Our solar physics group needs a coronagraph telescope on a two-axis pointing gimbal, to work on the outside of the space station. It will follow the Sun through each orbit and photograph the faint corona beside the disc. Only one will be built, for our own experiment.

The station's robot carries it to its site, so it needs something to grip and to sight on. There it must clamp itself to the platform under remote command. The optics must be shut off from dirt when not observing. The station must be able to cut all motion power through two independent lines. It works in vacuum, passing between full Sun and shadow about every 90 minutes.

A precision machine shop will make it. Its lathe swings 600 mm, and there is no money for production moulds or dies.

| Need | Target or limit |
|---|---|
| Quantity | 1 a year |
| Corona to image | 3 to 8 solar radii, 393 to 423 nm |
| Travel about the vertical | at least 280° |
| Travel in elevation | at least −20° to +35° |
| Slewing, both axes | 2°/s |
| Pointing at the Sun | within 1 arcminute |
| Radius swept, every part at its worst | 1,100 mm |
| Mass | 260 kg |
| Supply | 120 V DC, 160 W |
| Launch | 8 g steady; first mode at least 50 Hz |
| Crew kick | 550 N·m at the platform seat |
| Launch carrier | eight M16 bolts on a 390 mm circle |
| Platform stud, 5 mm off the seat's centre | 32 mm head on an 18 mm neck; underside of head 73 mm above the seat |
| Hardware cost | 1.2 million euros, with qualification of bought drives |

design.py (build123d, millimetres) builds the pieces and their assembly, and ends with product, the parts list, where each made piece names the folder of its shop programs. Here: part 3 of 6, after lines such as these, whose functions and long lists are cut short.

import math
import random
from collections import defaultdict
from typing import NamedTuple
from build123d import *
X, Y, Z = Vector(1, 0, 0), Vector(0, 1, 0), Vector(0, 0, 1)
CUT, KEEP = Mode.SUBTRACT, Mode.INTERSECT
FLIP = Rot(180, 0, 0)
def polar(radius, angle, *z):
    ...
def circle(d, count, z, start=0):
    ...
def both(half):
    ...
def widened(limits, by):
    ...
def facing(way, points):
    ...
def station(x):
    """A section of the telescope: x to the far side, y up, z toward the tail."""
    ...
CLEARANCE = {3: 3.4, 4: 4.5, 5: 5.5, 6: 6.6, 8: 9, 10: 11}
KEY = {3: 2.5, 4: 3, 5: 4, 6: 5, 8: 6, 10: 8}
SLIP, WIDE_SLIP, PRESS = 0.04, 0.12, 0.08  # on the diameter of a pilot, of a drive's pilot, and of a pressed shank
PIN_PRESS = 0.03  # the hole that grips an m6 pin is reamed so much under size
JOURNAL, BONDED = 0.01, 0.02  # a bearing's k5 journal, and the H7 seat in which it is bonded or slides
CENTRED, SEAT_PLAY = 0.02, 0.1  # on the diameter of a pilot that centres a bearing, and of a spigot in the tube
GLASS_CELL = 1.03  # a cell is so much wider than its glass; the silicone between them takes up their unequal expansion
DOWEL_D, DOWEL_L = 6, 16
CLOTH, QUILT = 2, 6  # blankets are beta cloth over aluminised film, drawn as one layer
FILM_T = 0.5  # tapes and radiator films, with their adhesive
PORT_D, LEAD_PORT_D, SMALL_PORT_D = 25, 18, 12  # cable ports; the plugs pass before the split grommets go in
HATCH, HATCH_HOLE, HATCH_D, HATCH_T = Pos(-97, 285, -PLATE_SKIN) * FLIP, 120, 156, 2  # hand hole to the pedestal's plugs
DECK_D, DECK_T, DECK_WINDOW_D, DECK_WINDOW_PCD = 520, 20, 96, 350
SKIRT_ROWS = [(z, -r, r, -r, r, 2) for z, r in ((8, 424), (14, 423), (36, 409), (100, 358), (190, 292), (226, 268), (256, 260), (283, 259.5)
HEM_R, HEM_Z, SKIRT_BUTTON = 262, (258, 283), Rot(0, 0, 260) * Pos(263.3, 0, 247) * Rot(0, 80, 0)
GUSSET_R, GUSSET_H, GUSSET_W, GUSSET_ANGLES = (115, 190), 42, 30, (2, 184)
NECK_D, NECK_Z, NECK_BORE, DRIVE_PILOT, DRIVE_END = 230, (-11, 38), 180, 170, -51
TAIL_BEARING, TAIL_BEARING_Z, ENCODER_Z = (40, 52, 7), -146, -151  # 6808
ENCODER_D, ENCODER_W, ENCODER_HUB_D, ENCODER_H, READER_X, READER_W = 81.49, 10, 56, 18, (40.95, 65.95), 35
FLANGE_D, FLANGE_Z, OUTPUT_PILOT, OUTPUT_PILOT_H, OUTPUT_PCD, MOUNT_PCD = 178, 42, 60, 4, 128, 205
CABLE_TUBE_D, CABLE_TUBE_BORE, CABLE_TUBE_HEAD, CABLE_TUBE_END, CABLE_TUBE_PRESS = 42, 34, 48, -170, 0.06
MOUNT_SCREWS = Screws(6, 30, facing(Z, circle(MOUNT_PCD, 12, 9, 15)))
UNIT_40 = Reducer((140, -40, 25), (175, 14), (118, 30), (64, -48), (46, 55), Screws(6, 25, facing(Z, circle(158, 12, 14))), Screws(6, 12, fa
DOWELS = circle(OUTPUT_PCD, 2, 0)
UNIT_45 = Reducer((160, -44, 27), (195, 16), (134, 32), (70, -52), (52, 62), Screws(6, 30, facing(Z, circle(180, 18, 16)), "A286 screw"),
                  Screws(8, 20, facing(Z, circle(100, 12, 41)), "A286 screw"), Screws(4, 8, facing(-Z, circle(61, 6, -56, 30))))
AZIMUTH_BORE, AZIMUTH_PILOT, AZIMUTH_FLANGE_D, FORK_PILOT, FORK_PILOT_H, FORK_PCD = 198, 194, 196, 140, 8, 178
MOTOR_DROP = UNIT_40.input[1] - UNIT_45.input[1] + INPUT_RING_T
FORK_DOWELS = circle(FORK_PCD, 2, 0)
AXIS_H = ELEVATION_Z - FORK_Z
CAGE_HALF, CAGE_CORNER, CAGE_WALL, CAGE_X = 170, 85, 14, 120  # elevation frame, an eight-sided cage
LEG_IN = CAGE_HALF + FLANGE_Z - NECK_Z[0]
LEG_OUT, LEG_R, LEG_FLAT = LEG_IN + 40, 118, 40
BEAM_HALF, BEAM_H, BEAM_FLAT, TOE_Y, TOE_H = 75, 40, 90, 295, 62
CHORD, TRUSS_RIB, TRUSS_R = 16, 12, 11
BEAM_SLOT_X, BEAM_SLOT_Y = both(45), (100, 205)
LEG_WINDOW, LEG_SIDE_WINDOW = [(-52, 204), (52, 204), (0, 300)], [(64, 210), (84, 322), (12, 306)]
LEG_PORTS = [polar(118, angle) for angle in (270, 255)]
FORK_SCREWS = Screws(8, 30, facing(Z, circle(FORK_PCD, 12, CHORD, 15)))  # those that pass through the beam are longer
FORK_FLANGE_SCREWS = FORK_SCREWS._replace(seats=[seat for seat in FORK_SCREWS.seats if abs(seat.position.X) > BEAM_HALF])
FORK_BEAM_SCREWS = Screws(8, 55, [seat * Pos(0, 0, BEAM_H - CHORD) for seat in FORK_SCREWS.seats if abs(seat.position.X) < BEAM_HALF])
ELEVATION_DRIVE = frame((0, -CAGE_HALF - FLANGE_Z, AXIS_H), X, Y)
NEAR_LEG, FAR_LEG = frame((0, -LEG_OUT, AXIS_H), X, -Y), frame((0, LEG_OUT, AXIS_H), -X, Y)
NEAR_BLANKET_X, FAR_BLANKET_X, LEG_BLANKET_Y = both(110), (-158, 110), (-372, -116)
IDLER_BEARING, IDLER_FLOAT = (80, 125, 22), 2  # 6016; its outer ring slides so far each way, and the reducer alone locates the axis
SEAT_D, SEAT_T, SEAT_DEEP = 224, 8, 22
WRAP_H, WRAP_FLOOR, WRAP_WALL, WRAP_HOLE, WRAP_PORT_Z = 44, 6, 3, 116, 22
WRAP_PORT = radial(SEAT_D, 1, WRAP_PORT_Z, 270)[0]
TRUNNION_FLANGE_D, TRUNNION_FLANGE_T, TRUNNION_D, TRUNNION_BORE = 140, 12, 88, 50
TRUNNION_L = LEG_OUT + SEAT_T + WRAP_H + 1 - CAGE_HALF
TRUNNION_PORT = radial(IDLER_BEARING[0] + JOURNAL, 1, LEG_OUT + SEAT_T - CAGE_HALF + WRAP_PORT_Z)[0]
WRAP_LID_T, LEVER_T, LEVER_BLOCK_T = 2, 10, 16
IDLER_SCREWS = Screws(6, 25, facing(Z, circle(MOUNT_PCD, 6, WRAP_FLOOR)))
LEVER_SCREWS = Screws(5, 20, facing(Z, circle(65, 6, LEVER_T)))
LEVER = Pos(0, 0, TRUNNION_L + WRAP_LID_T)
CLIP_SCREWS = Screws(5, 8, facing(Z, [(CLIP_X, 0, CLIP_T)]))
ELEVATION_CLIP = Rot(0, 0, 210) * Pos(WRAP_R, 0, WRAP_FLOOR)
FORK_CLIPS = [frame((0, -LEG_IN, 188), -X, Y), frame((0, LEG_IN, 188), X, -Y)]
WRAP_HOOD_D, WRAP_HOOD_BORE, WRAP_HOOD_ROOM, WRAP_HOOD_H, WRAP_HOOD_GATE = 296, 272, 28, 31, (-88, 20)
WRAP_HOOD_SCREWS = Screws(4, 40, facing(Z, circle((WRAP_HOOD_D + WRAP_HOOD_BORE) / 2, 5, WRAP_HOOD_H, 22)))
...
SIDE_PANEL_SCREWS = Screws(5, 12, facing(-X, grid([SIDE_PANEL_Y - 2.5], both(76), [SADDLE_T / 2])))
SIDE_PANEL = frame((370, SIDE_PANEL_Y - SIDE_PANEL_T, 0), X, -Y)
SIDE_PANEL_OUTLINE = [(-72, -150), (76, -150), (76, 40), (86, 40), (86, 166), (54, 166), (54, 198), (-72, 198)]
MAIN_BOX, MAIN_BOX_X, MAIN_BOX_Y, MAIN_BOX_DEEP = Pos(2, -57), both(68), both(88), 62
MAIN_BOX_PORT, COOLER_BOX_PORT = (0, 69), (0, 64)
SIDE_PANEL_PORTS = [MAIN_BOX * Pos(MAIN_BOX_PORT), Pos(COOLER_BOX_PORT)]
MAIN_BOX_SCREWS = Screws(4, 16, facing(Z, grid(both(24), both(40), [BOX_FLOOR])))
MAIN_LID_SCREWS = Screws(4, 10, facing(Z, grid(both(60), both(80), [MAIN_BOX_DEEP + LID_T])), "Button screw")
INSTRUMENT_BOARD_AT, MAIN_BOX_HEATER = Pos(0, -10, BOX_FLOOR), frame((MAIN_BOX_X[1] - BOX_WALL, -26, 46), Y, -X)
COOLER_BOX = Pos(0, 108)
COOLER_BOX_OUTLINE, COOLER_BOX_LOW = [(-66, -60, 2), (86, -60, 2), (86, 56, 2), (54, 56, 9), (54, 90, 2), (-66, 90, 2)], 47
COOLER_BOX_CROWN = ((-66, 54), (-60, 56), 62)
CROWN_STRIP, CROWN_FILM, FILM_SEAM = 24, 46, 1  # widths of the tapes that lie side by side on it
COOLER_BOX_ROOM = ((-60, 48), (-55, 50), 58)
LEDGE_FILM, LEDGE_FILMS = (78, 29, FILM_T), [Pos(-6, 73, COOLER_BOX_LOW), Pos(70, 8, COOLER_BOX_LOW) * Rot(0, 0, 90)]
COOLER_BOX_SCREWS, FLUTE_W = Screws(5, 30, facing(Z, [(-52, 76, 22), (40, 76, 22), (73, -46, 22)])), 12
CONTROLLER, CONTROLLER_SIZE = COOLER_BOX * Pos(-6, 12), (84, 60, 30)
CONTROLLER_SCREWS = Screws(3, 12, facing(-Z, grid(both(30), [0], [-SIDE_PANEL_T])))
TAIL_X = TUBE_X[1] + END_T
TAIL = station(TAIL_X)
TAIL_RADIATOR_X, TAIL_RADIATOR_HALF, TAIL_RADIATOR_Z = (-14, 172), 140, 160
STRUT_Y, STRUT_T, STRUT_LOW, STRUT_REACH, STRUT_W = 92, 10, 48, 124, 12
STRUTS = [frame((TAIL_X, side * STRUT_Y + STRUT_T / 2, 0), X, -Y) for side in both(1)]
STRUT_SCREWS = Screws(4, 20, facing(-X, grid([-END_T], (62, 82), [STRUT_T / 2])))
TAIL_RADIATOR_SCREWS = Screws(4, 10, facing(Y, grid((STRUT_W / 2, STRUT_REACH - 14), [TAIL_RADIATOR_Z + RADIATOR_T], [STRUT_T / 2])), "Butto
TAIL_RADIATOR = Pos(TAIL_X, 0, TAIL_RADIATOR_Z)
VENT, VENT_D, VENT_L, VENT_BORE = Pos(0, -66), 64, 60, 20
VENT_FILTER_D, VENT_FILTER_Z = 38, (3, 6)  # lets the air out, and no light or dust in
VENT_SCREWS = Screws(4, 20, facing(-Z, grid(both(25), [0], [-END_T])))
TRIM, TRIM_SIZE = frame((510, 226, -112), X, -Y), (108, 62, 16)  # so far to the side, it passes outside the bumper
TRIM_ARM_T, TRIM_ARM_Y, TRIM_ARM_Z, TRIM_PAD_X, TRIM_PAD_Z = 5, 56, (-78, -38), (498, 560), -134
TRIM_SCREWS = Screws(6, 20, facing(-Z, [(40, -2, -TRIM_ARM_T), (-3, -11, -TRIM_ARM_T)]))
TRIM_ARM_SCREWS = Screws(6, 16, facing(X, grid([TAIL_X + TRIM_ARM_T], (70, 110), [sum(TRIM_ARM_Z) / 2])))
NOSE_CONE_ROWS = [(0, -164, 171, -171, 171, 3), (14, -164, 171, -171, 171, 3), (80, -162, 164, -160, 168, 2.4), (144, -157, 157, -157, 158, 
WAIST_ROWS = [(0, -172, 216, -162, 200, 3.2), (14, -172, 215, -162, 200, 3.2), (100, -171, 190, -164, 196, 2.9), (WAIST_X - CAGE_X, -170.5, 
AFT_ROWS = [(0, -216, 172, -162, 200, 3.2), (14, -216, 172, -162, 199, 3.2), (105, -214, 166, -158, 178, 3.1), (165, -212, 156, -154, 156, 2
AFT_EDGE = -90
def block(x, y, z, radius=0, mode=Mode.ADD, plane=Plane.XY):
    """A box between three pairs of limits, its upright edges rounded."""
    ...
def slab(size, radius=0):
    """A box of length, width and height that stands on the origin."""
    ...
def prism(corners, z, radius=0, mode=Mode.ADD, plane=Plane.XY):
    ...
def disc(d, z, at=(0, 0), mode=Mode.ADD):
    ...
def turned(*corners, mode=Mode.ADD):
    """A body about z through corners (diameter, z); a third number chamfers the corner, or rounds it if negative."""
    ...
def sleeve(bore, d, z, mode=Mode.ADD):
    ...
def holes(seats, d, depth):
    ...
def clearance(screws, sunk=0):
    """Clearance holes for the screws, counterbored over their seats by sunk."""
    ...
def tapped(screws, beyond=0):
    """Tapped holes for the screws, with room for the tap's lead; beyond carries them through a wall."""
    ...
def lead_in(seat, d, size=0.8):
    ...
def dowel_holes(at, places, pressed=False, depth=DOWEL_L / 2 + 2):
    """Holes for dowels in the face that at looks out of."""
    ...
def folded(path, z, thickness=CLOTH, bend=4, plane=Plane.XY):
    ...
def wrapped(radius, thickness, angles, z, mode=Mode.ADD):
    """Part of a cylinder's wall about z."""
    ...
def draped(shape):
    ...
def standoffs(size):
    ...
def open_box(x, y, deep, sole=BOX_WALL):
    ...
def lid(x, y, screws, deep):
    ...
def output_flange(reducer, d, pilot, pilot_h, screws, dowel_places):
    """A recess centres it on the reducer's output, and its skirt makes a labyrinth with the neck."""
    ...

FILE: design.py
def make_output_flange():
    return output_flange(UNIT_40, FLANGE_D, OUTPUT_PILOT - SLIP, OUTPUT_PILOT_H, CAGE_SCREWS.on(FLIP), DOWELS)


def make_azimuth_flange():
    return output_flange(UNIT_45, AZIMUTH_FLANGE_D, FORK_PILOT - WIDE_SLIP, FORK_PILOT_H, FORK_SCREWS, FORK_DOWELS)


def make_cable_tube(end=CABLE_TUBE_END, drop=0):
    top, head, grip, face = FLANGE_Z + OUTPUT_PILOT_H, FLANGE_Z + 1, CABLE_TUBE_D + CABLE_TUBE_PRESS, UNIT_40.output[1]
    journal, tail = TAIL_BEARING[0] + JOURNAL, TAIL_BEARING[0] - SLIP
    end, encoder, shoulder = (z - drop for z in (end, ENCODER_Z, TAIL_BEARING_Z + TAIL_BEARING[2]))
    with BuildPart() as tube:
        turned((CABLE_TUBE_BORE, end, 1.5), (tail, end, 0.5), (tail, encoder), (journal, encoder + 1), (journal, shoulder), (CABLE_TUBE_D - 0.2, shoulder),
               (CABLE_TUBE_D - 0.2, face), (grip, face + 2), (grip, head), (CABLE_TUBE_HEAD, head), (CABLE_TUBE_HEAD, top), (CABLE_TUBE_BORE, top, 2))
    return tube.part


def make_wrap_tube():
    """The azimuth drive's cable tube runs on into the wrap drum."""
    return make_cable_tube(WRAP_TUBE_END, MOTOR_DROP)


# ---------------------------------------------------------------- Gimbal


def haunch_windows():
    """Two windows in each haunch of the fork, between chord, leg, curved rib and a diagonal."""
    radius = LEG_IN - BEAM_FLAT
    centre, wall = (BEAM_FLAT, BEAM_H + radius), LEG_OUT - TRUSS_RIB
    with BuildSketch(Plane.YZ) as windows:
        Polygon((BEAM_FLAT, CHORD), (wall, CHORD), (wall, centre[1]), align=None)
        with Locations(centre):
            Circle(radius + TRUSS_RIB, mode=CUT)
            Rectangle(4 * radius, TRUSS_RIB, rotation=-45, mode=CUT)
        offset(amount=-TRUSS_R, kind=Kind.INTERSECTION)
        offset(amount=TRUSS_R)
        mirror(about=Plane.YZ)
    return windows.sketch


def make_azimuth_frame():
    knee, top = BEAM_H + LEG_IN - BEAM_FLAT, AXIS_H + LEG_R
    half = [(TOE_Y, 0, 0), (TOE_Y, TOE_H, 0), (LEG_OUT, TOE_H, TRUSS_R), (LEG_OUT, top, 0), (LEG_IN, top, 0), (LEG_IN, BEAM_H, LEG_IN - BEAM_FLAT)]
    with BuildPart() as fork:
        with BuildSketch(Plane.XZ):
            Polygon((-BEAM_HALF, 0), (BEAM_HALF, 0), (BEAM_HALF, knee), (LEG_R, AXIS_H - LEG_FLAT), (LEG_R, AXIS_H), (-LEG_R, AXIS_H), (-LEG_R, AXIS_H - LEG_FLAT), (-BEAM_HALF, knee), align=None)
            with Locations((0, AXIS_H)):
                Circle(LEG_R)
        extrude(amount=TOE_Y, both=True)
        prism(half + [(-y, z, r) for y, z, r in half[::-1]], both(LEG_R + 1), mode=KEEP, plane=Plane.YZ)
        flange = [(BEAM_HALF, -BEAM_FLAT - 20, 0), (BEAM_HALF, -BEAM_FLAT, 24), (LEG_R, -BEAM_FLAT / 2, 6), (LEG_R, BEAM_FLAT / 2, 6), (BEAM_HALF, BEAM_FLAT, 24), (BEAM_HALF, BEAM_FLAT + 20, 0)]
        prism(flange + [(-x, -y, r) for x, y, r in flange], (0, CHORD))  # roofs the neck's labyrinth
        extrude(haunch_windows(), LEG_R, both=True, mode=CUT)
        for side in both(1):
            block(BEAM_SLOT_X, sorted(side * y for y in BEAM_SLOT_Y), (0, knee), 16, CUT)
        prism(LEG_WINDOW, both(LEG_OUT), 8, CUT, Plane.XZ)
        prism(LEG_SIDE_WINDOW, both(LEG_OUT), 8, CUT, Plane.XZ)
        prism([(-x, z) for x, z in LEG_SIDE_WINDOW], (0, LEG_OUT), 8, CUT, Plane.XZ)  # the far leg carries a lock here
        holes([NEAR_LEG], DRIVE_PILOT, 2 * LEG_OUT)
        lead_in(FAR_LEG, DRIVE_PILOT)
        holes([NEAR_LEG * Pos(port) for port in LEG_PORTS], LEAD_PORT_D, LEG_OUT - LEG_IN)
        holes([FLIP], OUTPUT_PILOT, BEAM_H)
        holes([FLIP], FORK_PILOT, FORK_PILOT_H + 1)
        lead_in(FLIP, FORK_PILOT)
        dowel_holes(FLIP, FORK_DOWELS, depth=CHORD)
        holes(TOE_CUPS, NUT_WELL, NUT_L + 4)
        holes(TOE_CUPS, SMALL_PORT_D, TOE_Y - BEAM_SLOT_Y[1])
        clearance(FORK_FLANGE_SCREWS)
        clearance(FORK_BEAM_SCREWS)
        for screws in (MOUNT_SCREWS.on(ELEVATION_DRIVE), DRUM_BACK_SCREWS.on(NEAR_LEG), IDLER_SCREWS.on(FAR_LEG * Pos(0, 0, SEAT_T)), POST_SCREWS.on(NEAR_LEG * RADIATOR_POST),
                       CUP_SCREWS.on(*TOE_CUPS), LOCK_SCREWS.on(ELEVATION_LOCK), STRIKER_SCREWS.on(AZIMUTH_STRIKER), BUFFER_SCREWS.on(*BUFFERS),
                       HALL_SCREWS.on(*ELEVATION_LIMITS), CLIP_SCREWS.on(*FORK_CLIPS)):
            tapped(screws)
    return fork.part


def octagon(inset=0):
    half, flat = CAGE_HALF - inset, CAGE_HALF - CAGE_CORNER - inset * math.tan(math.pi / 8)
    return [(half, -flat), (half, flat), (flat, half), (-flat, half), (-half, flat), (-half, -flat), (-flat, -half), (flat, -half)]


def make_elevation_frame():
    slant = (2 * CAGE_HALF - CAGE_CORNER) / math.sqrt(2)
    with BuildPart() as cage:
        prism(octagon(), both(CAGE_X), 10, plane=Plane.YZ)
        prism(octagon(CAGE_WALL), both(CAGE_X), TRUSS_R, CUT, Plane.YZ)
        for angle, reach in ((45, slant), (135, slant), (180, CAGE_HALF), (225, slant), (315, slant)):
            for window in CAGE_TRUSS:
                prism(window, (reach - CAGE_WALL - 1, reach + 1), 9, CUT, Plane.XY.rotated((angle, 0, 0)))
        block(both(48), both(62), (-CAGE_WALL, 0), 20, CUT, Plane(MAST))
        for hub in (NEAR_HUB, FAR_HUB):
            holes([hub], OUTPUT_PILOT, CAGE_WALL)
            lead_in(hub, OUTPUT_PILOT)
            holes([hub * seat for seat in facing(Z, DOWELS)], DOWEL_D, CAGE_WALL)
            clearance(CAGE_SCREWS.on(hub))
        for foot in FRONT_FEET + REAR_FEET:
            dowel_holes(foot, FOOT_DOWELS, pressed=True)
        for screws in (FOOT_CAGE_SCREWS.on(*FRONT_FEET, *REAR_FEET), STRIKER_SCREWS.on(ELEVATION_STRIKER)):
            tapped(screws)
        tapped(MAST_SCREWS.on(MAST), beyond=6)
    return cage.part

def make_trunnion():
    pilot, journal = OUTPUT_PILOT - SLIP, IDLER_BEARING[0] + JOURNAL
    seat = LEG_OUT + SEAT_T - CAGE_HALF
    shoulder = seat - IDLER_FLOAT - IDLER_BEARING[2]
    with BuildPart() as trunnion:
        turned((TRUNNION_BORE, -OUTPUT_PILOT_H, 1), (pilot, -OUTPUT_PILOT_H, 1), (pilot, 0), (TRUNNION_FLANGE_D, 0), (TRUNNION_FLANGE_D, TRUNNION_FLANGE_T), (TRUNNION_D, TRUNNION_FLANGE_T),
               (TRUNNION_D, shoulder), (journal, shoulder), (journal, TRUNNION_L, 1), (TRUNNION_BORE, TRUNNION_L, 1))
        holes([TRUNNION_PORT], PORT_D, journal / 2)
        holes(facing(-Z, DOWELS), DOWEL_D - PIN_PRESS, TRUNNION_FLANGE_T)
        tapped(CAGE_SCREWS)
        tapped(LEVER_SCREWS.on(LEVER))
    return trunnion.part


def make_bearing_seat():
    bore, width = IDLER_BEARING[1] + SLIP, IDLER_BEARING[2] + 2 * IDLER_FLOAT
    pilot = DRIVE_PILOT - WIDE_SLIP
    with BuildPart() as seat:
        turned((WRAP_HOLE, -SEAT_DEEP), (pilot, -SEAT_DEEP, 1), (pilot, 0), (SEAT_D, 0), (SEAT_D, SEAT_T, 0.5), (bore, SEAT_T, 1), (bore, SEAT_T - width), (WRAP_HOLE, SEAT_T - width))
        clearance(IDLER_SCREWS.on(Pos(0, 0, SEAT_T)))
    return seat.part


def make_wrap_housing():
    inside = SEAT_D - 2 * WRAP_WALL
    with BuildPart() as housing:
        turned((WRAP_HOLE, 0), (SEAT_D, 0, 0.5), (SEAT_D, WRAP_H, 0.5), (inside, WRAP_H, 0.5), (inside, WRAP_FLOOR), (WRAP_HOLE, WRAP_FLOOR, 1))
        holes([WRAP_PORT], PORT_D, 2 * WRAP_WALL)
        clearance(IDLER_SCREWS)
        tapped(CLIP_SCREWS.on(ELEVATION_CLIP))
    return housing.part


def make_wrap_lid():
    with BuildPart() as sheet:
        disc(SEAT_D, (-WRAP_LID_T, 0))
        holes([LID_PORT], LEAD_PORT_D, WRAP_LID_T)
        clearance(LEVER_SCREWS)
    return sheet.part


def make_wrap_hood():
    hole = WRAP_DRUM_D + 2 * WRAP_GAP
    with BuildPart() as hood:
        turned((WRAP_HOOD_BORE, 0, 0.5), (WRAP_HOOD_D, 0), (WRAP_HOOD_D, WRAP_HOOD_H, 0.5), (hole, WRAP_HOOD_H, 1), (hole, WRAP_HOOD_ROOM), (WRAP_HOOD_BORE, WRAP_HOOD_ROOM))
        block((WRAP_DRUM_D / 2, WRAP_HOOD_D), WRAP_HOOD_GATE, (0, WRAP_HOOD_ROOM), mode=CUT)
        clearance(WRAP_HOOD_SCREWS)
    return hood.part


def make_wrap_drum():
    """A bell that turns the spiral's inner end by the round jambs of its gate."""
    (low, knee), bore, neck, top = WRAP_DRUM_Z, WRAP_DRUM_D - 2 * WRAP_DRUM_WALL, WRAP_HUB_Z - GLAND_L, WRAP_HUB_Z + WRAP_HUB_L
    with BuildPart() as drum:
        turned((bore, low), (WRAP_DRUM_D, low), (WRAP_DRUM_D, knee + 3), (ENCODER_HUB_D, neck), (ENCODER_HUB_D, top, 0.5), (TAIL_BEARING[0], top, 0.5), (TAIL_BEARING[0], WRAP_HUB_Z),
               (CABLE_TUBE_BORE, WRAP_HUB_Z, 0.5), (CABLE_TUBE_BORE, neck), (bore, knee))
        wrapped(bore / 2 - 1, WRAP_DRUM_WALL + 2, WRAP_DRUM_GATE, (low, WRAP_HOOD_ROOM), CUT)
        for angle in WRAP_DRUM_GATE:
            disc(WRAP_DRUM_WALL - 0.2, (low, WRAP_HOOD_ROOM), polar((bore + WRAP_DRUM_WALL) / 2, angle))
        tapped(WRAP_GRUBS)
    return drum.part


def drum_end(bore):
    spigot, top = DRUM_TUBE_D - 2 * DRUM_WALL - DRUM_PLAY, DRUM_END_T + DRUM_SPIGOT
    turned((bore, 0), (DRUM_D, 0, 0.5), (DRUM_D, DRUM_END_T), (spigot, DRUM_END_T), (spigot, top, 1), (spigot - 11.5, top), (spigot - 11.5, DRUM_END_T), (bore, DRUM_END_T))
    tapped(DRUM_SCREWS[0])


def make_drum_back():
    with BuildPart() as back:
        drum_end(DRIVE_PILOT + 2)
        holes([Pos(*port, DRUM_END_T) for port in LEG_PORTS], LEAD_PORT_D, DRUM_END_T)
        clearance(DRUM_BACK_SCREWS)
        tapped(JUNCTION_SCREWS.on(DRUM_JUNCTION))
    return back.part


def make_drum_face():
    with BuildPart() as face:
        drum_end(0)
        for screws in (FITTING_SCREWS.on(DRUM_FITTING), TARGET_SCREWS.on(DRUM_TARGET)):
            tapped(screws.within(Pos(0, 0, DRUM_L) * FLIP), beyond=4)
    return face.part


def make_drum_shell():
    with BuildPart() as shell:
        wrapped(DRUM_TUBE_D / 2 - DRUM_WALL, DRUM_WALL, SEAM, (DRUM_END_T, DRUM_L - DRUM_END_T))
        for screws in DRUM_SCREWS:
            clearance(screws)
    return shell.part


def make_radiator_post():
    with BuildPart() as post:
        turned((POST_BORE, 0), (POST_FLANGE_D, 0, 0.5), (POST_FLANGE_D, POST_FLANGE_T), (POST_D, POST_FLANGE_T), (POST_D, POST_L, 0.5), (POST_BORE, POST_L))
        clearance(POST_SCREWS)
        tapped(RADIATOR_SCREWS.on(Pos(0, 0, POST_L)))
    return post.part


def make_drive_radiator():
    with BuildPart() as radiator:
        slab((RADIATOR_W, RADIATOR_H, RADIATOR_T), 8)
        clearance(RADIATOR_SCREWS)
    return radiator.part


def make_radiator_film():
    """Sheds 21 W at 27 C, and takes in 6 W in full Sun."""
    with BuildPart() as film:
        slab((RADIATOR_W - 2, RADIATOR_H - 2, FILM_T), 7)
        with Locations(*[seat.position for seat in RADIATOR_SCREWS.seats]):
            Box(FILM_WINDOW, FILM_WINDOW, 4 * RADIATOR_T, mode=CUT)
    return film.part


# ---------------------------------------------------------------- Launch locks and bumpers


def make_lock_bracket():
    (back, front), top = LOCK_CHEEK_X, LOCK_DROP + LOCK_FOOT_T
    with BuildPart() as bracket:
        prism([(LOCK_FOOT_X, LOCK_DROP, 0), (back, LOCK_DROP, 0), (back, LOCK_CHEEK_Z, 12), (front, LOCK_CHEEK_Z, 12), (front, top, 24), (LOCK_FOOT_X, top, 0)], both(LOCK_HALF), plane=Plane.XZ)
        block((ARM_TAIL - 16, front + 20), both(LOCK_GAP), (LOCK_CHEEK_Z, top), 9, CUT)
        holes(facing(Y, [(0, LOCK_HALF, 0)]), ARBOR_D, LOCK_HALF)
        holes(facing(-Y, [(0, -LOCK_HALF, 0)]), PIVOT_D, LOCK_HALF)
        holes([STOP_PIN * FLIP], STOP_D - PIN_PRESS, 2 * LOCK_HALF)
        clearance(LOCK_SCREWS, sunk=LOCK_FOOT_T)
    return bracket.part


def make_lock_arm():
    half, tip = LOCK_GAP - 0.2, LOCK_ARM + 22
    side = [(ARM_TAIL, half, 0), (30, half, 12), (50, ARM_NECK, 12), (LOCK_ARM - 40, ARM_NECK, 12), (LOCK_ARM - 20, half, 12), (tip, half, 18)]
    with BuildPart() as arm:
        prism([(x, -y, r) for x, y, r in side] + side[::-1], (ARM_ROOT_BACK, ARM_FACE))
        block((30, tip), both(LOCK_GAP), (ARM_ROOT_BACK, ARM_BACK), mode=CUT)
        prism([(ARM_TAIL, ARM_NOTCH[1], 0), (*ARM_NOTCH, 2.5), (ARM_NOTCH[0], LOCK_GAP, 0), (ARM_TAIL, LOCK_GAP, 0)], (ARM_ROOT_BACK, ARM_FACE), mode=CUT)  # room for the spring
        holes(facing(-Y, [(0, -half, 0)]), PIVOT_D, 2 * half)
        holes(facing(-X, [(ARM_NOTCH[0], SPRING_Y, -SPRING_R)]), SPRING_WIRE + 0.2, SPRING_LEG - ARM_NOTCH[0] + 1)
        holes([CONE_SEAT], *CONE_SHANK)
        lead_in(CONE_SEAT, CONE_SHANK[0], QUENCH_R)
        holes(RELEASE_BOLT.seats, BOLT_SPRING_WELL, RELEASE_BOLT.length)
        holes([RELEASE_BOLT.seats[0] * FLIP], CATCHER_BORE, RELEASE_BOLT.length)
        clearance(CATCHER_SCREWS.on(CATCHER))
    return arm.part


def make_bolt_catcher():
    """Keeps the released bolt, with its tip drawn back to the cone's face, and lets the key through."""
    (rim, flange), bore, key = CATCHER_FLANGE, CATCHER_BORE, KEY[RELEASE_BOLT.size] + 2
    with BuildPart() as catcher:
        turned((bore, 0), (rim, 0), (rim, flange), (CATCHER_D, flange), (CATCHER_D, CATCHER_H), (key, CATCHER_H), (key, CATCHER_ROOM), (bore, CATCHER_ROOM))
        clearance(CATCHER_SCREWS)
    return catcher.part


def make_washer(bore, d, thickness):
    with BuildPart() as washer:
        sleeve(bore, d, (0, thickness))
    return washer.part


def make_bolt_spring():
    with BuildPart() as spring:
        sleeve(*BOLT_SPRING_D, (-BOLT_SPRING_L, 0))
    return spring.part


def make_lock_pin():
    pivot, arbor, shoulder = PIVOT_D - SLIP, ARBOR_D + PRESS / 2, ARM_NOTCH[1] + QUENCH_R
    with BuildPart() as pin:
        turned((0, -LOCK_HALF), (pivot, -LOCK_HALF, 0.5), (pivot, shoulder, -QUENCH_R), (ARBOR_D - 0.2, shoulder), (ARBOR_D - 0.2, LOCK_GAP - 1), (arbor, LOCK_GAP), (arbor, LOCK_HALF, 0.5), (0, LOCK_HALF))
    return pin.part


def make_lock_spring():
    """Its first leg lies in the arm, along x; the last bears on the stop pin."""
    height = SPRING_PITCH * SPRING_WIND / 360
    with BuildPart() as spring:
        sleeve(2 * SPRING_R - SPRING_WIRE - 0.1, 2 * SPRING_R + SPRING_WIRE + 0.1, (-height - SPRING_WIRE / 2 - 0.05, SPRING_WIRE / 2 + 0.05))
        with Locations(Pos(0, -SPRING_R, 0) * Rot(0, 90, 0), Rot(0, 0, -SPRING_WIND) * Pos(0, -SPRING_R, -height) * Rot(0, -90, 0)):
            Cylinder(SPRING_WIRE / 2, SPRING_LEG, align=(Align.CENTER, Align.CENTER, Align.MIN))
    return spring.part


def make_lock_cone():
    shank, deep = CONE_SHANK[0] - SLIP, CONE_SHANK[1] - 0.5
    with BuildPart() as cone:
        turned((0, -deep), (shank, -deep, 0.5), (shank, 0, -QUENCH_R), (CONE_D - 2, 0), (CONE_D - 2, 2), (CONE_TIP_D, CONE_TIP), (0, CONE_TIP))
        clearance(RELEASE_BOLT.within(CONE_SEAT))
        tapped(CATCHER_SCREWS.on(CATCHER).within(CONE_SEAT))
    return cone.part


def make_lock_cup():
    width = lambda z: CONE_D - (CONE_D - CONE_TIP_D) * (-CUP_X - ARM_FACE - z) / CONE_TIP
    floor, shank, plate = CUP_FLOOR, CUP_SHANK_D + PRESS, CUP_PLATE[2]
    with BuildPart() as cup:
        turned((0, 0), (shank, 0, 0.5), (shank, plate, -QUENCH_R), (CUP_D, plate), (CUP_D, CUP_H, 2), (width(CUP_H), CUP_H), (width(floor), floor), (0, floor))
        holes([FLIP], NUT_THREAD, floor)
    return cup.part


def make_cup_plate():
    with BuildPart() as plate:
        slab(CUP_PLATE, 8)
        disc(CUP_SHANK_D, (0, CUP_PLATE[2]), mode=CUT)
        lead_in(Pos(0, 0, CUP_PLATE[2]), CUP_SHANK_D, 0.5)
        clearance(CUP_SCREWS)
    return plate.part


def make_lock_lever():
    face, middle, height = LEVER_CUP.position
    low, high = middle - CUP_PLATE[0] / 2, middle + CUP_PLATE[0] / 2
    with BuildPart() as lever:
        prism([(-60, 42, 36), (face - 60, low, 12), (face, low, 0), (face, high, 0), (34, 42, 36)], (0, LEVER_T))
        block((face - LEVER_BLOCK_T, face), (low, high), (0, height + CUP_PLATE[1] / 2))
        disc(TRUNNION_BORE, (0, LEVER_T), mode=CUT)
        holes([LEVER_CUP], NUT_WELL, LEVER_BLOCK_T)
        tapped(CUP_SCREWS.on(LEVER_CUP))
        clearance(LEVER_SCREWS)
    return lever.part


def make_bumper_housing():
    reach, half, thickness = BUMPER_FOOT
    with BuildPart() as housing:
        block(BUMPER_X, BUMPER_Y, BUMPER_Z, 4)
        prism([(reach, -half, 6), (BUMPER_X[0], -half, 11), (BUMPER_X[0], -half - 20, 0), (0, 0, 0), (BUMPER_X[0], half + 20, 0), (BUMPER_X[0], half, 11), (reach, half, 6)], (0, thickness))
        block(widened(BUMPER_X, -8), widened(BUMPER_Y, -22), (BUMPER_Z[0], BUMPER_Z[1] - 8), 11, CUT)
        for pad in PADS:
            block(both(PAD_W / 2), both(PAD_H / 2), (0, PAD_SUNK), 5, CUT, Plane(pad))
        clearance(BUMPER_SCREWS)
        tapped(PAD_PLATE_SCREWS.on(*PAD_PLATES))
    return housing.part


def make_bumper_pad():
    with BuildPart() as pad:
        slab((PAD_W - 0.4, PAD_H - 0.4, PAD_T), 5)
    return pad.part


def make_pad_plate():
    with BuildPart() as plate:
        slab(PAD_PLATE)
        chamfer(plate.edges().filter_by(Axis.Z), PAD_PLATE_CORNER)
        block(both(PAD_W / 2 + 1), both(PAD_H / 2 + 1), (0, PAD_PLATE[2]), 5, CUT)
        clearance(PAD_PLATE_SCREWS)
    return plate.part


def make_striker():
    neck, half = STRIKER_L - STRIKER_HEAD_L, STRIKER_W / 2
    tip = half + STRIKER_HEAD_L * math.tan(math.radians(STRIKER_FLARE))
    with BuildPart() as striker:
        prism([(0, -half), (neck, -half, 20), (STRIKER_L, -tip), (STRIKER_L, tip), (neck, half, 20), (0, half)], (0, STRIKER_H), 3)
        holes([Pos(STRIKER_MAGNET, 0, STRIKER_H)], MAGNET_D + 0.1, MAGNET_T)
        clearance(STRIKER_SCREWS, sunk=STRIKER_H)
    return striker.part


def make_buffer_post():
    bore = CLEARANCE[BUFFER_SCREWS.size]
    with BuildPart() as post:
        turned((bore, 0), (BUFFER_FOOT_D, 0, 0.5), (BUFFER_FOOT_D, BUFFER_Z[0]), (BUFFER_POST_D, BUFFER_Z[0]), (BUFFER_POST_D, BUFFER_Z[1], 0.5), (bore, BUFFER_Z[1]))
        clearance(BUFFER_SCREWS, sunk=8)
    return post.part


def make_buffer_ring():
    with BuildPart() as ring:
        sleeve(BUFFER_POST_D + 0.1, BUFFER_D, BUFFER_Z)
    return ring.part


# ---------------------------------------------------------------- Telescope


def tube_seat(z):
    disc(TUBE_D, z, mode=CUT)


def bored_tube(x, spigots):
    """A length of tube, with a seat in each end for a spigot of that length."""
    front, rear = x[0] + spigots[0] + 1, x[1] - spigots[1] - 1
    turned((TUBE_SEAT, x[0], 0.5), (TUBE_D, x[0]), (TUBE_D, x[1]), (TUBE_SEAT, x[1], 0.5), (TUBE_SEAT, rear), (TUBE_BORE, rear), (TUBE_BORE, front), (TUBE_SEAT, front))


def ports_and_feet(ports, feet):
    tube = station(0).inverse()
    for seal, port in ports.items():
        holes([tube * port], SEALS[seal][0], 2 * TUBE_WALL)
    holes([tube * foot * FOOT_PIN for foot in feet], DOWEL_D - PIN_PRESS, 2 * TUBE_WALL)
    tapped(FOOT_TUBE_SCREWS.on(*feet).on(tube))


def make_tube():
    with BuildPart() as tube:
        bored_tube((TUBE_X[0], TUBE_JOINT[0]), (FRONT_SPIGOT, REAR_SPIGOT))
        ports_and_feet(NOSE_PORTS, FRONT_FEET)
        for screws in (FRONT_SCREWS, JOINT_SCREWS):
            clearance(screws.within(station(0)))
        for screws in (HINGE_SCREWS.on(HINGE), SUN_BRACKET_SCREWS.on(SUN_BRACKET), NOSE_SADDLE_SCREWS.on(*NOSE_SADDLES)):
            tapped(screws.within(station(0)), beyond=6)
    return tube.part


def make_rear_tube():
    hatches = [Pos(0, 0, x) for x in TUBE_HATCHES]
    with BuildPart() as tube:
        bored_tube((TUBE_JOINT[1], TUBE_X[1]), (BULKHEAD_T, REAR_SPIGOT))
        for x in TUBE_HATCHES:
            block(both(polar(TUBE_BORE / 2, TUBE_HATCH_ANGLES[0])[0]), TUBE_HATCH_X, (0, TUBE_R), 12, CUT, Plane((0, 0, x), X, Y))
        ports_and_feet(TUBE_PORTS, REAR_FEET)
        for screws in (BULKHEAD_SCREWS, REAR_SCREWS):
            clearance(screws.within(station(0)))
        tapped(SIDE_SADDLE_SCREWS.on(*SIDE_SADDLES).within(station(0)), beyond=6)
        tapped(TUBE_HATCH_SCREWS.on(*hatches), beyond=6)
    return tube.part


def make_tube_hatch():
    with BuildPart() as hatch:
        wrapped(TUBE_R, HATCH_T, widened(TUBE_HATCH_ANGLES, 5), widened(TUBE_HATCH_X, 14))
        clearance(TUBE_HATCH_SCREWS)
    return hatch.part


def make_telescope_foot():
    keyway = both((DOWEL_D + SLIP) / 2)
    with BuildPart() as foot:
        block((TUBE_R - 5, TUBE_R + FOOT_T), both(FOOT_W / 2), (0, FOOT_L))
        block((TUBE_R, CAGE_HALF - 0.5), both(FOOT_W / 2), (0, FOOT_T))
        tube_seat((0, FOOT_L))
        block((0, TUBE_R + FOOT_PIN_OUT + 0.3), keyway, (0, FOOT_L), mode=CUT)
        block((FOOT_R - 4, TUBE_D), keyway, (0, FOOT_T), DOWEL_D / 2, CUT)
        clearance(FOOT_CAGE_SCREWS)
        clearance(FOOT_TUBE_SCREWS)
    return foot.part


def make_front_ring():
    """The door's seat and lip, and the aperture, whose edge is bevelled on the side toward the objective."""
    spigot, lip, web = TUBE_SEAT - SEAT_PLAY, -FRONT_T - LIP_H, APERTURE_Z + 6
    with BuildPart() as ring:
        turned((APERTURE, APERTURE_Z), (LIP_D[0], APERTURE_Z), (LIP_D[0], lip), (LIP_D[1], lip, 1), (LIP_D[1], -FRONT_T), (TUBE_D, -FRONT_T, 1), (TUBE_D, 0), (spigot, 0), (spigot, FRONT_SPIGOT, 1),
               (FRONT_RING_BORE, FRONT_SPIGOT), (FRONT_RING_BORE, web), (APERTURE + 12, web), (APERTURE, APERTURE_Z + 0.3))
        holes([Pos(0, 0, FRONT_SPIGOT) * seat for seat in facing(Z, RODS)], ROD_D, ROD_IN + 4)
        disc(LEAD_PORT_D, (APERTURE_Z, FRONT_SPIGOT), FRONT_PORT, CUT)
        holes([Pos(0, 0, APERTURE_Z) * DOOR_BOLT * FLIP], DOOR_BOLT_D + 1.5, DOOR_BOLT_OUT)
        tapped(FRONT_SCREWS.within(station(TUBE_X[0])))
        for screws in (SOLENOID_SCREWS.on(SOLENOID), HALL_SCREWS.on(DOOR_SWITCH)):
            tapped(screws.on(Pos(0, 0, APERTURE_Z)))
    return ring.part


def make_mouth_film():
    """Keeps the Sun's heat off the front ring."""
    with BuildPart() as film:
        sleeve(APERTURE + 6, LIP_D[0] - 2, (-FILM_T, 0))
        wrapped(80, TUBE_R, (128, 196), both(1), CUT)  # for the switch, the port and the solenoid
    return film.part


def vane_ring(hole, thickness=VANE_T):
    sleeve(hole, VANE_D, (0, thickness))
    holes(facing(-Z, RODS), CLEARANCE[ROD_D], thickness)


def three_arms(length, width, thickness, angle):
    with PolarLocations(length / 2, 3, angle):
        Box(length, width, thickness, align=(Align.CENTER, Align.CENTER, Align.MIN))


def make_spider():
    with BuildPart() as spider:
        vane_ring(SPIDER_HOLE, SPIDER_T)
        three_arms(SPIDER_HOLE / 2 + 2, SPIDER_ARM, SPIDER_T, SPIDER_ANGLE)
        disc(LEAD_PORT_D, (0, SPIDER_T), FRONT_PORT, CUT)
        disc(OCCULTER_D[0] - 10, (0, SPIDER_T))
        disc(OCCULTER_PILOT, (0, SPIDER_T), mode=CUT)
        clearance(OCCULTER_SCREWS)
    return spider.part


def vane(name):
    with BuildPart() as sheet:
        vane_ring(VANE_HOLES[name])
        holes([lane * FLIP for lane in LANES.values()], LEAD_PORT_D, VANE_T)
    return sheet.part


def make_front_vane():
    return vane("Front vane")


def make_middle_vane():
    return vane("Middle vane")


def make_rear_vane():
    return vane("Rear vane")


def make_baffle_ring():
    rim = SPIGOT_BORE - SEAT_PLAY
    with BuildPart() as ring:
        turned((BAFFLE_RING_BORE, 0, 1), (rim, 0), (rim, BAFFLE_RING_T, 1), (BAFFLE_RING_BORE, BAFFLE_RING_T))
        holes(facing(-Z, RODS), CLEARANCE[ROD_D], BAFFLE_RING_T)
    return ring.part


def make_vane_spacer():
    with BuildPart() as spacer:
        sleeve(ROD_D + 1, SPACER_D, (0, SPACER_L))
    return spacer.part


def make_occulter():
    pilot = OCCULTER_PILOT - SLIP
    with BuildPart() as occulter:
        turned((0, -OCCULTER_L), (OCCULTER_D[1], -OCCULTER_L), (OCCULTER_D[1], 8 - OCCULTER_L), (OCCULTER_D[0], 0), (pilot, 0), (pilot, SPIDER_T - 1, 0.5), (0, SPIDER_T - 1))
        tapped(OCCULTER_SCREWS)
    return occulter.part


def cell(glass):
    return round(glass * GLASS_CELL, 1)


def lens_seat(lens, thickness, opening):
    """A cell for a lens that is centred on shims and potted in silicone from the front, against a shoulder 3 thick."""
    disc(opening, (0, thickness), mode=CUT)
    disc(cell(lens[0]), (0, thickness - 3), mode=CUT)
    lead_in(FLIP, cell(lens[0]), 0.5)


def make_bulkhead():
    spigot, front = TUBE_SEAT - SEAT_PLAY, -BULKHEAD_FLANGE - REAR_SPIGOT
    with BuildPart() as bulkhead:
        turned((0, 0), (SPIGOT_BORE, 0), (SPIGOT_BORE, front, 2), (spigot, front, 1), (spigot, -BULKHEAD_FLANGE), (TUBE_D, -BULKHEAD_FLANGE), (TUBE_D, 0), (spigot, 0), (spigot, BULKHEAD_T, 1), (0, BULKHEAD_T))
        lens_seat(OBJECTIVE, BULKHEAD_T, OBJECTIVE[0] - 4)
        holes([lane * FLIP for lane in LANES.values()], LEAD_PORT_D, BULKHEAD_T)
        dowel_holes(Pos(0, sum(BENCH_Z) / 2, BULKHEAD_T), BENCH_DOWELS, depth=BULKHEAD_T)
        clearance(MIRROR_SCREWS)
        for screws in (BULKHEAD_SCREWS, JOINT_SCREWS):
            tapped(screws.within(station(BULKHEAD_X)))
    return bulkhead.part


def make_optical_bench():
    with BuildPart() as bench:
        block(BENCH_X, BENCH_Y, BENCH_Z)
        block((0, 140), (-56, 28), BENCH_Z, 16, CUT)
        dowel_holes(BENCH_NOSE, BENCH_DOWELS, pressed=True)
        tapped(BENCH_REAR_SCREWS)
        tapped(LARGE_JUNCTION_SCREWS.on(BENCH_JUNCTION))
        tapped(LYOT_SCREWS.on(LYOT))
        tapped(LENS_MOUNT_SCREWS.on(FIELD_MOUNT, RELAY_MOUNT), beyond=4)
        clearance(WHEEL_STAND_SCREWS.on(*WHEEL_STANDS))
    return bench.part


def lens_post(thickness):
    half, sole, foot = MOUNT_W / 2, BENCH_Z[1], BENCH_Z[1] + MOUNT_FOOT_T
    side = [(MOUNT_FOOT, sole, 0), (MOUNT_FOOT, foot, 0), (half, foot, 4.5), (half, half, 24)]
    prism(side + [(-x, y, r) for x, y, r in side[::-1]], (0, thickness))
    with BuildSketch(Plane.XZ.offset(-foot)) as slots:
        with Locations(*[(seat.position.X, seat.position.Z) for seat in LENS_MOUNT_SCREWS.seats]):
            SlotCenterToCenter(FOCUS_TRAVEL, CLEARANCE[LENS_MOUNT_SCREWS.size], rotation=90)
    extrude(slots.sketch, MOUNT_FOOT_T, mode=CUT)


def make_field_lens_mount():
    back = MOUNT_T + COLLIMATOR_CELL
    with BuildPart() as mount:
        lens_post(back)
        lens_seat(FIELD_LENS, MOUNT_T, FIELD_LENS[0] - 4)
        disc(cell(COLLIMATOR[0]), (MOUNT_T, back), mode=CUT)
        lead_in(Pos(0, 0, back), cell(COLLIMATOR[0]), 0.5)
        tapped(INNER_OCCULTER_SCREWS)
    return mount.part


def make_relay_lens_mount():
    with BuildPart() as mount:
        lens_post(MOUNT_T + SHROUD_IN)
        lens_seat(RELAY_LENS, MOUNT_T, RELAY_LENS[0] - 3)
        disc(SHROUD_D + 0.2, (MOUNT_T, MOUNT_T + SHROUD_IN), mode=CUT)
    return mount.part


def make_light_shroud():
    with BuildPart() as shroud:
        sleeve(SHROUD_D - 2 * SHROUD_WALL, SHROUD_D, (0, SHROUD_L))
    return shroud.part


def make_lyot_stop():
    sole = BENCH_Z[1] + VANE_T / 2
    with BuildPart() as stop:
        folded([(LYOT_W / 2, 0), (sole, 0), (sole, LYOT_FOOT)], both(LYOT_W / 2), VANE_T, VANE_T + 1, Plane.YZ)
        disc(LYOT_STOP, both(VANE_T), mode=CUT)
        clearance(LYOT_SCREWS)
    return stop.part

def make_inner_occulter():
    with BuildPart() as mask:
        sleeve(FIELD_STOP, MOUNT_W - 2, (0, INNER_OCCULTER_T))
        three_arms(FIELD_STOP / 2 + 2, INNER_ARM, INNER_OCCULTER_T, SPIDER_ANGLE + 180)  # the objective inverts the spider
        disc(INNER_OCCULTER_D, (0, INNER_OCCULTER_T))
        holes(INNER_OCCULTER_SCREWS.on(Pos(0, 0, INNER_OCCULTER_T)).seats, INNER_OCCULTER_SCREWS.size + CENTRING_TRAVEL, INNER_OCCULTER_T)
    return mask.part


def make_wheel_stand():
    x = (-30, FILTER_R + 28)
    with BuildPart() as stand:
        prism([(x[0], BENCH_Z[1], 0), (x[1], BENCH_Z[1], 0), (x[1], 30, 12), (x[0], 30, 12)], (0, WHEEL_STAND_T))
        block(x, (BENCH_Z[1], BENCH_Z[1] + 17), (0, WHEEL_STAND_FOOT))
        disc(NEMA17_PILOT + 0.1, (0, WHEEL_STAND_T), mode=CUT)  # NEMA 17 flange
        disc(36, (0, WHEEL_STAND_T), (FILTER_R, 0), CUT)  # for the light
        clearance(NEMA17_SCREWS)
        tapped(HALL_SCREWS.on(WHEEL_HALL))
        tapped(WHEEL_STAND_SCREWS)
    return stand.part


def make_filter_wheel():
    (boss, low), (back, front), bore = WHEEL_BOSS, WHEEL_Z, NEMA17_SHAFT[0]
    cells = facing(Z, circle(2 * FILTER_R, FILTER_CELLS, front))
    with BuildPart() as wheel:
        turned((bore, low), (boss, low, 0.5), (boss, back), (WHEEL_D, back), (WHEEL_D, front), (bore, front))
        holes(cells, FILTER_CLEAR, front - back)
        holes(cells, cell(FILTER_D), FILTER_T + 1)
        holes([Pos(*WHEEL_INDEX, back) * FLIP], MAGNET_D + 0.1, MAGNET_T)
        tapped(FILTER_GRUB, beyond=1)
    return wheel.part


def make_rear_wall():
    spigot, inner = TUBE_SEAT - SEAT_PLAY, -END_T - REAR_SPIGOT
    with BuildPart() as wall:
        turned((0, 0), (TUBE_D, 0, 1), (TUBE_D, -END_T), (spigot, -END_T), (spigot, inner, 1), (SPIGOT_BORE, inner), (SPIGOT_BORE, -END_T), (0, -END_T))
        holes([VENT], VENT_BORE, END_T)
        clearance(BENCH_REAR_SCREWS.within(TAIL), sunk=END_T)
        clearance(CAMERA_SCREWS.on(CAMERA * Pos(0, 0, -CAMERA_GAP)).within(TAIL), sunk=END_T)
        clearance(STRUT_SCREWS.on(*STRUTS).within(TAIL))
        clearance(VENT_SCREWS.on(VENT))
        tapped(TRIM_ARM_SCREWS.within(TAIL))
        tapped(REAR_SCREWS.within(TAIL))
    return wall.part


def make_vent_can():
    seat, room = VENT_FILTER_D + 0.2, VENT_FILTER_D - 4
    with BuildPart() as can:
        turned((seat, 0, 0.5), (VENT_D, 0, 0.5), (VENT_D, VENT_L, 1), (9, VENT_L), (9, VENT_L - 4), (room, VENT_L - 4), (room, VENT_FILTER_Z[1]), (seat, VENT_FILTER_Z[1]))
        tapped(VENT_SCREWS)
    return can.part


def make_trim_mass():
    with BuildPart() as mass:
        slab(TRIM_SIZE)
        tapped(TRIM_SCREWS)
    return mass.part


def make_trim_arm():
    root, side = TAIL_X + TRIM_ARM_T / 2, TRIM.position.Y + TRIM_ARM_T / 2
    with BuildPart() as arm:
        folded([(root, TRIM_ARM_Y), (root, side), (TRIM_PAD_X[1], side)], TRIM_ARM_Z, TRIM_ARM_T, TRIM_ARM_T + 1)
        block(TRIM_PAD_X, widened((side, side), TRIM_ARM_T / 2), (TRIM_PAD_Z, TRIM_ARM_Z[0]))
        clearance(TRIM_ARM_SCREWS)
        clearance(TRIM_SCREWS.on(TRIM))
    return arm.part


def make_radiator_strut():
    top = TAIL_RADIATOR_Z
    with BuildPart() as strut:
        prism([(0, STRUT_LOW, 0), (STRUT_W, STRUT_LOW, 0), (STRUT_REACH, top - 8, 0), (STRUT_REACH, top, 0), (STRUT_REACH - 22, top, 0), (STRUT_W, STRUT_LOW + 20, 4), (STRUT_W, top, 0), (0, top, 0)], (0, STRUT_T))
        tapped(STRUT_SCREWS, beyond=2.2)
        tapped(TAIL_RADIATOR_SCREWS)
    return strut.part


def make_tail_radiator():
    with BuildPart() as radiator:
        block(TAIL_RADIATOR_X, both(TAIL_RADIATOR_HALF), (0, RADIATOR_T), 5)
        clearance(TAIL_RADIATOR_SCREWS.on(*STRUTS).within(TAIL_RADIATOR))
    return radiator.part


def make_door():
    with BuildPart() as door:
        disc(DOOR_D, (0, DOOR_T))
        block((0, HINGE.position.Y + KNUCKLE_HALF), both(30), (0, DOOR_T), 4)
        fillet(door.edges().filter_by(Axis.Z).filter_by_position(Axis.X, DOOR_D / 2 - 10, DOOR_D / 2 - 1), 12)
        disc(DOOR_RECESS, (DOOR_SKIN, DOOR_T), mode=CUT)
        holes([station(DOOR_X).inverse() * MOUTH * DOOR_BOLT * FLIP], DOOR_BOLT_D + 0.4, 2 * DOOR_BOLT_OUT)
        clearance(DOOR_SCREWS.on(HINGE).within(station(DOOR_X)))
    return door.part


def make_door_knuckle():
    with BuildPart() as knuckle:
        block(both(KNUCKLE_HALF), both(KNUCKLE_HALF), KNUCKLE_Z, 4)
        disc(DOOR_SHAFT[0], KNUCKLE_Z, mode=CUT)
        holes([Pos(0, 0, KNUCKLE_Z[0]) * FLIP], HINGE_PIN_D, HINGE_PIN_IN + 1)  # reamed in line with the shaft's bore
        tapped(DOOR_SCREWS)
        tapped(DOOR_GRUB)
    return knuckle.part


def make_hinge_pin():
    journal, shank, step = BUSH[0] - HINGE_PLAY, HINGE_PIN_D + PRESS / 2, HINGE_PIN_L - HINGE_PIN_IN
    with BuildPart() as pin:
        turned((0, 0), (journal, 0, 0.5), (journal, step), (shank, step), (shank, HINGE_PIN_L, 0.5), (0, HINGE_PIN_L))
    return pin.part


def make_door_hinge():
    (near, far), tube, low = HINGE_BASE_X, -HINGE.position.Y, -HINGE_HALF - LUG_T
    with BuildPart() as bracket:
        block(HINGE_BASE_X, (tube + TUBE_R - 12, HINGE_BASE_Y), (low, HINGE_HALF))
        prism([(-LUG_R, HINGE_BASE_Y, 16), (near, HINGE_BASE_Y, 8), (near, HINGE_BASE_Y - 10, 0), (far, HINGE_BASE_Y, 0), (10, LUG_R, 20), (-LUG_R, LUG_R, 16)], (low, -HINGE_HALF))
        holes(facing(X, [(far, tube, 0)]), TUBE_D, far)
        disc(BUSH[1], (low, -HINGE_HALF), mode=CUT)
        tapped(MOTOR_PLATE_SCREWS)
        clearance(HINGE_SCREWS)
    return bracket.part


def make_door_motor_plate():
    far, side, z = HINGE_BASE_X[1], HINGE_BASE_Y - 18, (HINGE_HALF, HINGE_HALF + MOTOR_PLATE_T)
    with BuildPart() as plate:
        prism([(-LUG_R, HINGE_BASE_Y, 16), (HINGE_BASE_X[0], side, 20), (far, side, 4), (far, HINGE_BASE_Y, 4), (10, LUG_R, 20), (-LUG_R, LUG_R, 16)], z)
        disc(DOOR_MOTOR_BOSS + 0.1, z, mode=CUT)
        clearance(DOOR_MOTOR_SCREWS.on(DOOR_MOTOR))
        clearance(MOTOR_PLATE_SCREWS)
    return plate.part


def make_sensor_bracket():
    with BuildPart() as bracket:
        block((SUN_BODY_X, 10 - TUBE_R), both(SUN_BODY_HALF), (SUN_PLATE_T, SUN_BODY_L))
        tube_seat((0, SUN_BODY_L))
        for pocket in SUN_TRUSS:
            prism(pocket, (-8, 0), 2.5, CUT, Plane((SUN_BODY_X, 0, 0), Z, -X))
        clearance(SUN_BRACKET_SCREWS)
        tapped(SUN_PLATE_SCREWS)
    return bracket.part


def make_sensor_plate():
    with BuildPart() as plate:
        block(SUN_PLATE_X, SUN_PLATE_Y, (0, SUN_PLATE_T), 6)
        block((SUN_BODY_X, -TUBE_R - 1), both(SUN_BODY_HALF - 8), (0, SUN_PLATE_T), 4)
        holes(SUN_SENSORS, SMALL_PORT_D, SUN_PLATE_T)
        clearance(SUN_PLATE_SCREWS)
        clearance(SUN_SENSOR_SCREWS.on(*SUN_SENSORS))
    return plate.part


def make_nose_saddle():
    with BuildPart() as saddle:
        block(both(NOSE_SADDLE_HALF), (TUBE_R - 20, NOSE_DECK_Z), (0, SADDLE_T))
        tube_seat((0, SADDLE_T))
        clearance(NOSE_SADDLE_SCREWS, sunk=50)
        tapped(NOSE_DECK_SCREWS)
    return saddle.part


def make_nose_deck():
    middle = NOSE_DECK_T / 2
    with BuildPart() as deck:
        folded([(NOSE_DECK_X[0], middle), (NOSE_DECK_X[1], middle), NOSE_DECK_LIP], both(NOSE_DECK_HALF), NOSE_DECK_T, 5, Plane.XZ)
        clearance(NOSE_DECK_SCREWS.on(*NOSE_SADDLES).within(NOSE_DECK))
        tapped(FITTING_SCREWS.on(NOSE_FITTING))
        tapped(TARGET_SCREWS.on(NOSE_TARGET))
    return deck.part


def make_mast_leg():
    low, top = MAST_T / 2, MAST_H - MAST_T / 2
    with BuildPart() as leg:
        folded([(MAST_FOOT, low), (MAST_BASE, low), (MAST_TOP, top), (0.5, top)], both(MAST_HALF_W), MAST_T, plane=Plane.XZ)
        holes([Pos(0, 0, MAST_H)], BAFFLE_D - 5, MAST_T)
        clearance(MAST_SCREWS)
        clearance(TRACKER_SCREWS.on(Pos(0, 0, MAST_H - MAST_T)))
    return leg.part


def make_side_saddle():
    with BuildPart() as saddle:
        block((SIDE_PANEL_Y, 0), both(SIDE_SADDLE_HALF), (0, SADDLE_T))
        tube_seat((0, SADDLE_T))
        clearance(SIDE_SADDLE_SCREWS, sunk=6)
        tapped(SIDE_PANEL_SCREWS)
    return saddle.part


def make_side_panel():
    with BuildPart() as panel:
        prism(SIDE_PANEL_OUTLINE, (-SIDE_PANEL_T, 0), 4)
        holes(SIDE_PANEL_PORTS, PORT_D, SIDE_PANEL_T)
        clearance(SIDE_PANEL_SCREWS.on(*SIDE_SADDLES).within(SIDE_PANEL), sunk=SIDE_PANEL_T)
        tapped(COOLER_BOX_SCREWS.on(COOLER_BOX))
        clearance(CONTROLLER_SCREWS.on(CONTROLLER))
        tapped(MAIN_BOX_SCREWS.on(MAIN_BOX))
    return panel.part


def make_main_box():
    with BuildPart() as box:
        open_box(MAIN_BOX_X, MAIN_BOX_Y, MAIN_BOX_DEEP)
        holes([Pos(*MAIN_BOX_PORT, BOX_FLOOR)], PORT_D, BOX_FLOOR)
        clearance(MAIN_BOX_SCREWS)
        tapped(MAIN_LID_SCREWS)
        tapped(standoffs(INSTRUMENT_BOARD).on(INSTRUMENT_BOARD_AT), beyond=4)
    return box.part


def make_main_box_lid():
    return lid(MAIN_BOX_X, MAIN_BOX_Y, MAIN_LID_SCREWS, MAIN_BOX_DEEP)


def make_cooler_box():
    with BuildPart() as box:
        prism(COOLER_BOX_OUTLINE, (0, COOLER_BOX_LOW))
        block(*COOLER_BOX_CROWN[:2], (0, COOLER_BOX_CROWN[2]), 2)
        block(*COOLER_BOX_ROOM[:2], (0, COOLER_BOX_ROOM[2]), 11, CUT)
        clearance(COOLER_BOX_SCREWS, sunk=COOLER_BOX_LOW)
        for seat in COOLER_BOX_SCREWS.seats[:2]:  # the upper screws lie in open flutes
            block(both(FLUTE_W / 2), (-FLUTE_W, 2 * FLUTE_W), (0, COOLER_BOX_LOW), 5.5, CUT, Plane(seat.position))
    return box.part


def crown_tape(width):
    with BuildPart() as film:
        block((0, width), widened(COOLER_BOX_CROWN[1], -FILM_SEAM), (0, FILM_T), 1)
    return film.part


def make_crown_strip():
    return crown_tape(CROWN_STRIP)


def make_crown_film():
    return crown_tape(CROWN_FILM)


def make_ledge_film():
    with BuildPart() as film:
        slab(LEDGE_FILM, 1)
    return film.part


# ---------------------------------------------------------------- Blankets

SKIRT, HOOD, MAST_SLEEVE = (SKIRT_ROWS, 13, 7), (HOOD_ROWS, 5, 1.5), (MAST_ROWS, 7, 3)  # rows, folds, their depth
NOSE_CONE, WAIST, AFT_SLEEVE = (NOSE_CONE_ROWS, 11, 3), (WAIST_ROWS, 11, 7), (AFT_ROWS, 11, 7)


def draped_blanket(shape):
    with BuildPart() as blanket:
        draped(shape)
    return blanket.part


def make_pedestal_skirt():
    return draped_blanket(SKIRT)


def make_skirt_hem():
    with BuildPart() as hem:
        wrapped(HEM_R, CLOTH, (90.2, 449.8), HEM_Z)
    return hem.part


def make_sensor_hood():
    return draped_blanket(HOOD)


def make_mast_blanket():
    return draped_blanket(MAST_SLEEVE)


def make_shoulder_blanket():
    return draped_blanket(NOSE_CONE)


def make_waist_blanket():
    return draped_blanket(WAIST)


def make_aft_blanket():
    with BuildPart() as blanket:
        draped(AFT_SLEEVE)
        split(bisect_by=Plane.YZ.offset(AFT_EDGE))
    return blanket.part


def make_deck_blanket():
    turned_by = lambda angle: Plane.XY.rotated((0, 0, angle))
    with BuildPart() as blanket:
        sleeve(NECK_D + 4, DECK_D, (0, CLOTH))
        for gusset, lock in zip(GUSSET_ANGLES, LOCK_ANGLES):
            block((0, GUSSET_R[1] + 1), both(GUSSET_W / 2 + 1), (0, CLOTH), 1, CUT, turned_by(gusset))
            block((LOCK_R + LOCK_FOOT_X - 1, DECK_D), both(LOCK_HALF + 3), (0, CLOTH), 1, CUT, turned_by(lock))
        for angle in AZIMUTH_TRIPS:
            block((LIMIT_PORT_R - 6, DECK_D), widened(HALL_Y, 1), (0, CLOTH), 4, CUT, turned_by(angle))
        block((BUMPER_R + BUMPER_FOOT[0] - 1, DECK_D), both(BUMPER_FOOT[1] + 2), (0, CLOTH), 4, CUT, turned_by(BUMPER_ANGLE))
    return blanket.part


def make_lock_blanket():
    half = LOCK_HALF + CLOTH / 2
    with BuildPart() as blanket:
        folded([(-half, 90), (-half, 0), (half, 0), (half, 90)], both(80), plane=Plane.YZ)
        prism(EAR_OUTLINE, both(2 * half), mode=KEEP, plane=Plane.XZ)
    return blanket.part


def make_bumper_blanket():
    (inner, outer), top = widened(BUMPER_X, CLOTH / 2), BUMPER_Z[1] + CLOTH / 2
    with BuildPart() as blanket:
        folded([(inner - 1, BUMPER_FOOT[2] + 2), (inner - 1, top), (outer + 3, top), (outer + 3, BUMPER_Z[0] - 6)], widened(BUMPER_Y, -8), bend=CLOTH, plane=Plane.XZ)
    return blanket.part


def make_drive_box_blanket():
    (left, right), back, front = widened(DRIVE_BOX_X, 3), -CLOTH / 2, DRIVE_BOX_DEEP + LID_T + 4
    with BuildPart() as blanket:
        folded([(-1, front), (left, front), (left, back), (right, back), (right, front), (1, front)], (-DRIVE_BOX_Y[1], -2), bend=CLOTH, plane=Plane.XZ)
        holes(facing(-X, [DRIVE_BOX_INLET]), PORT_D, 6)
    return blanket.part


def foil_cap(grow=0):
    """The solid within the outer face of the loose film on the drive box."""
    with BuildPart() as cap:
        prism([(x, z or -20, 30 if z > 14 else 0) for x, z in FOIL_CAP], both(DRIVE_BOX_DEEP / 2), plane=Plane.XZ)
        fillet(cap.edges().filter_by_position(Axis.Z, -19, 100), 6)
        if grow:
            offset(amount=grow)
        split(bisect_by=Plane.XY)
    return cap.part


def make_foil_cap():
    with BuildPart() as cap:
        add(foil_cap())
        add(foil_cap(-GOLD_T), mode=CUT)
    return cap.part


def leg_wrap(x, top):
    folded([(x[0], LEG_IN - LEG_OUT), (x[0], CLOTH / 2), (x[1], CLOTH / 2), (x[1], LEG_IN - LEG_OUT)], (-top, -LEG_BLANKET_Y[0]), plane=Plane.XZ)


def make_near_leg_blanket():
    with BuildPart() as blanket:
        leg_wrap(NEAR_BLANKET_X, LEG_BLANKET_Y[1])
        disc(DRUM_D + 2 * CLOTH + 2, both(CLOTH), mode=CUT)
        holes([RADIATOR_POST * Pos(0, 0, CLOTH)], POST_FLANGE_D + 2, CLOTH)
    return blanket.part


def make_far_leg_blanket():
    with BuildPart() as blanket:
        leg_wrap(FAR_BLANKET_X, LEG_BLANKET_Y[1])
        block((-30, 2 * LEG_R), (-LEVER_R - LOCK_HALF - 6, 0), both(LEG_R), 6, CUT)  # for the lock and the harness
        disc(SEAT_D + 2, both(CLOTH), mode=CUT)
    return blanket.part
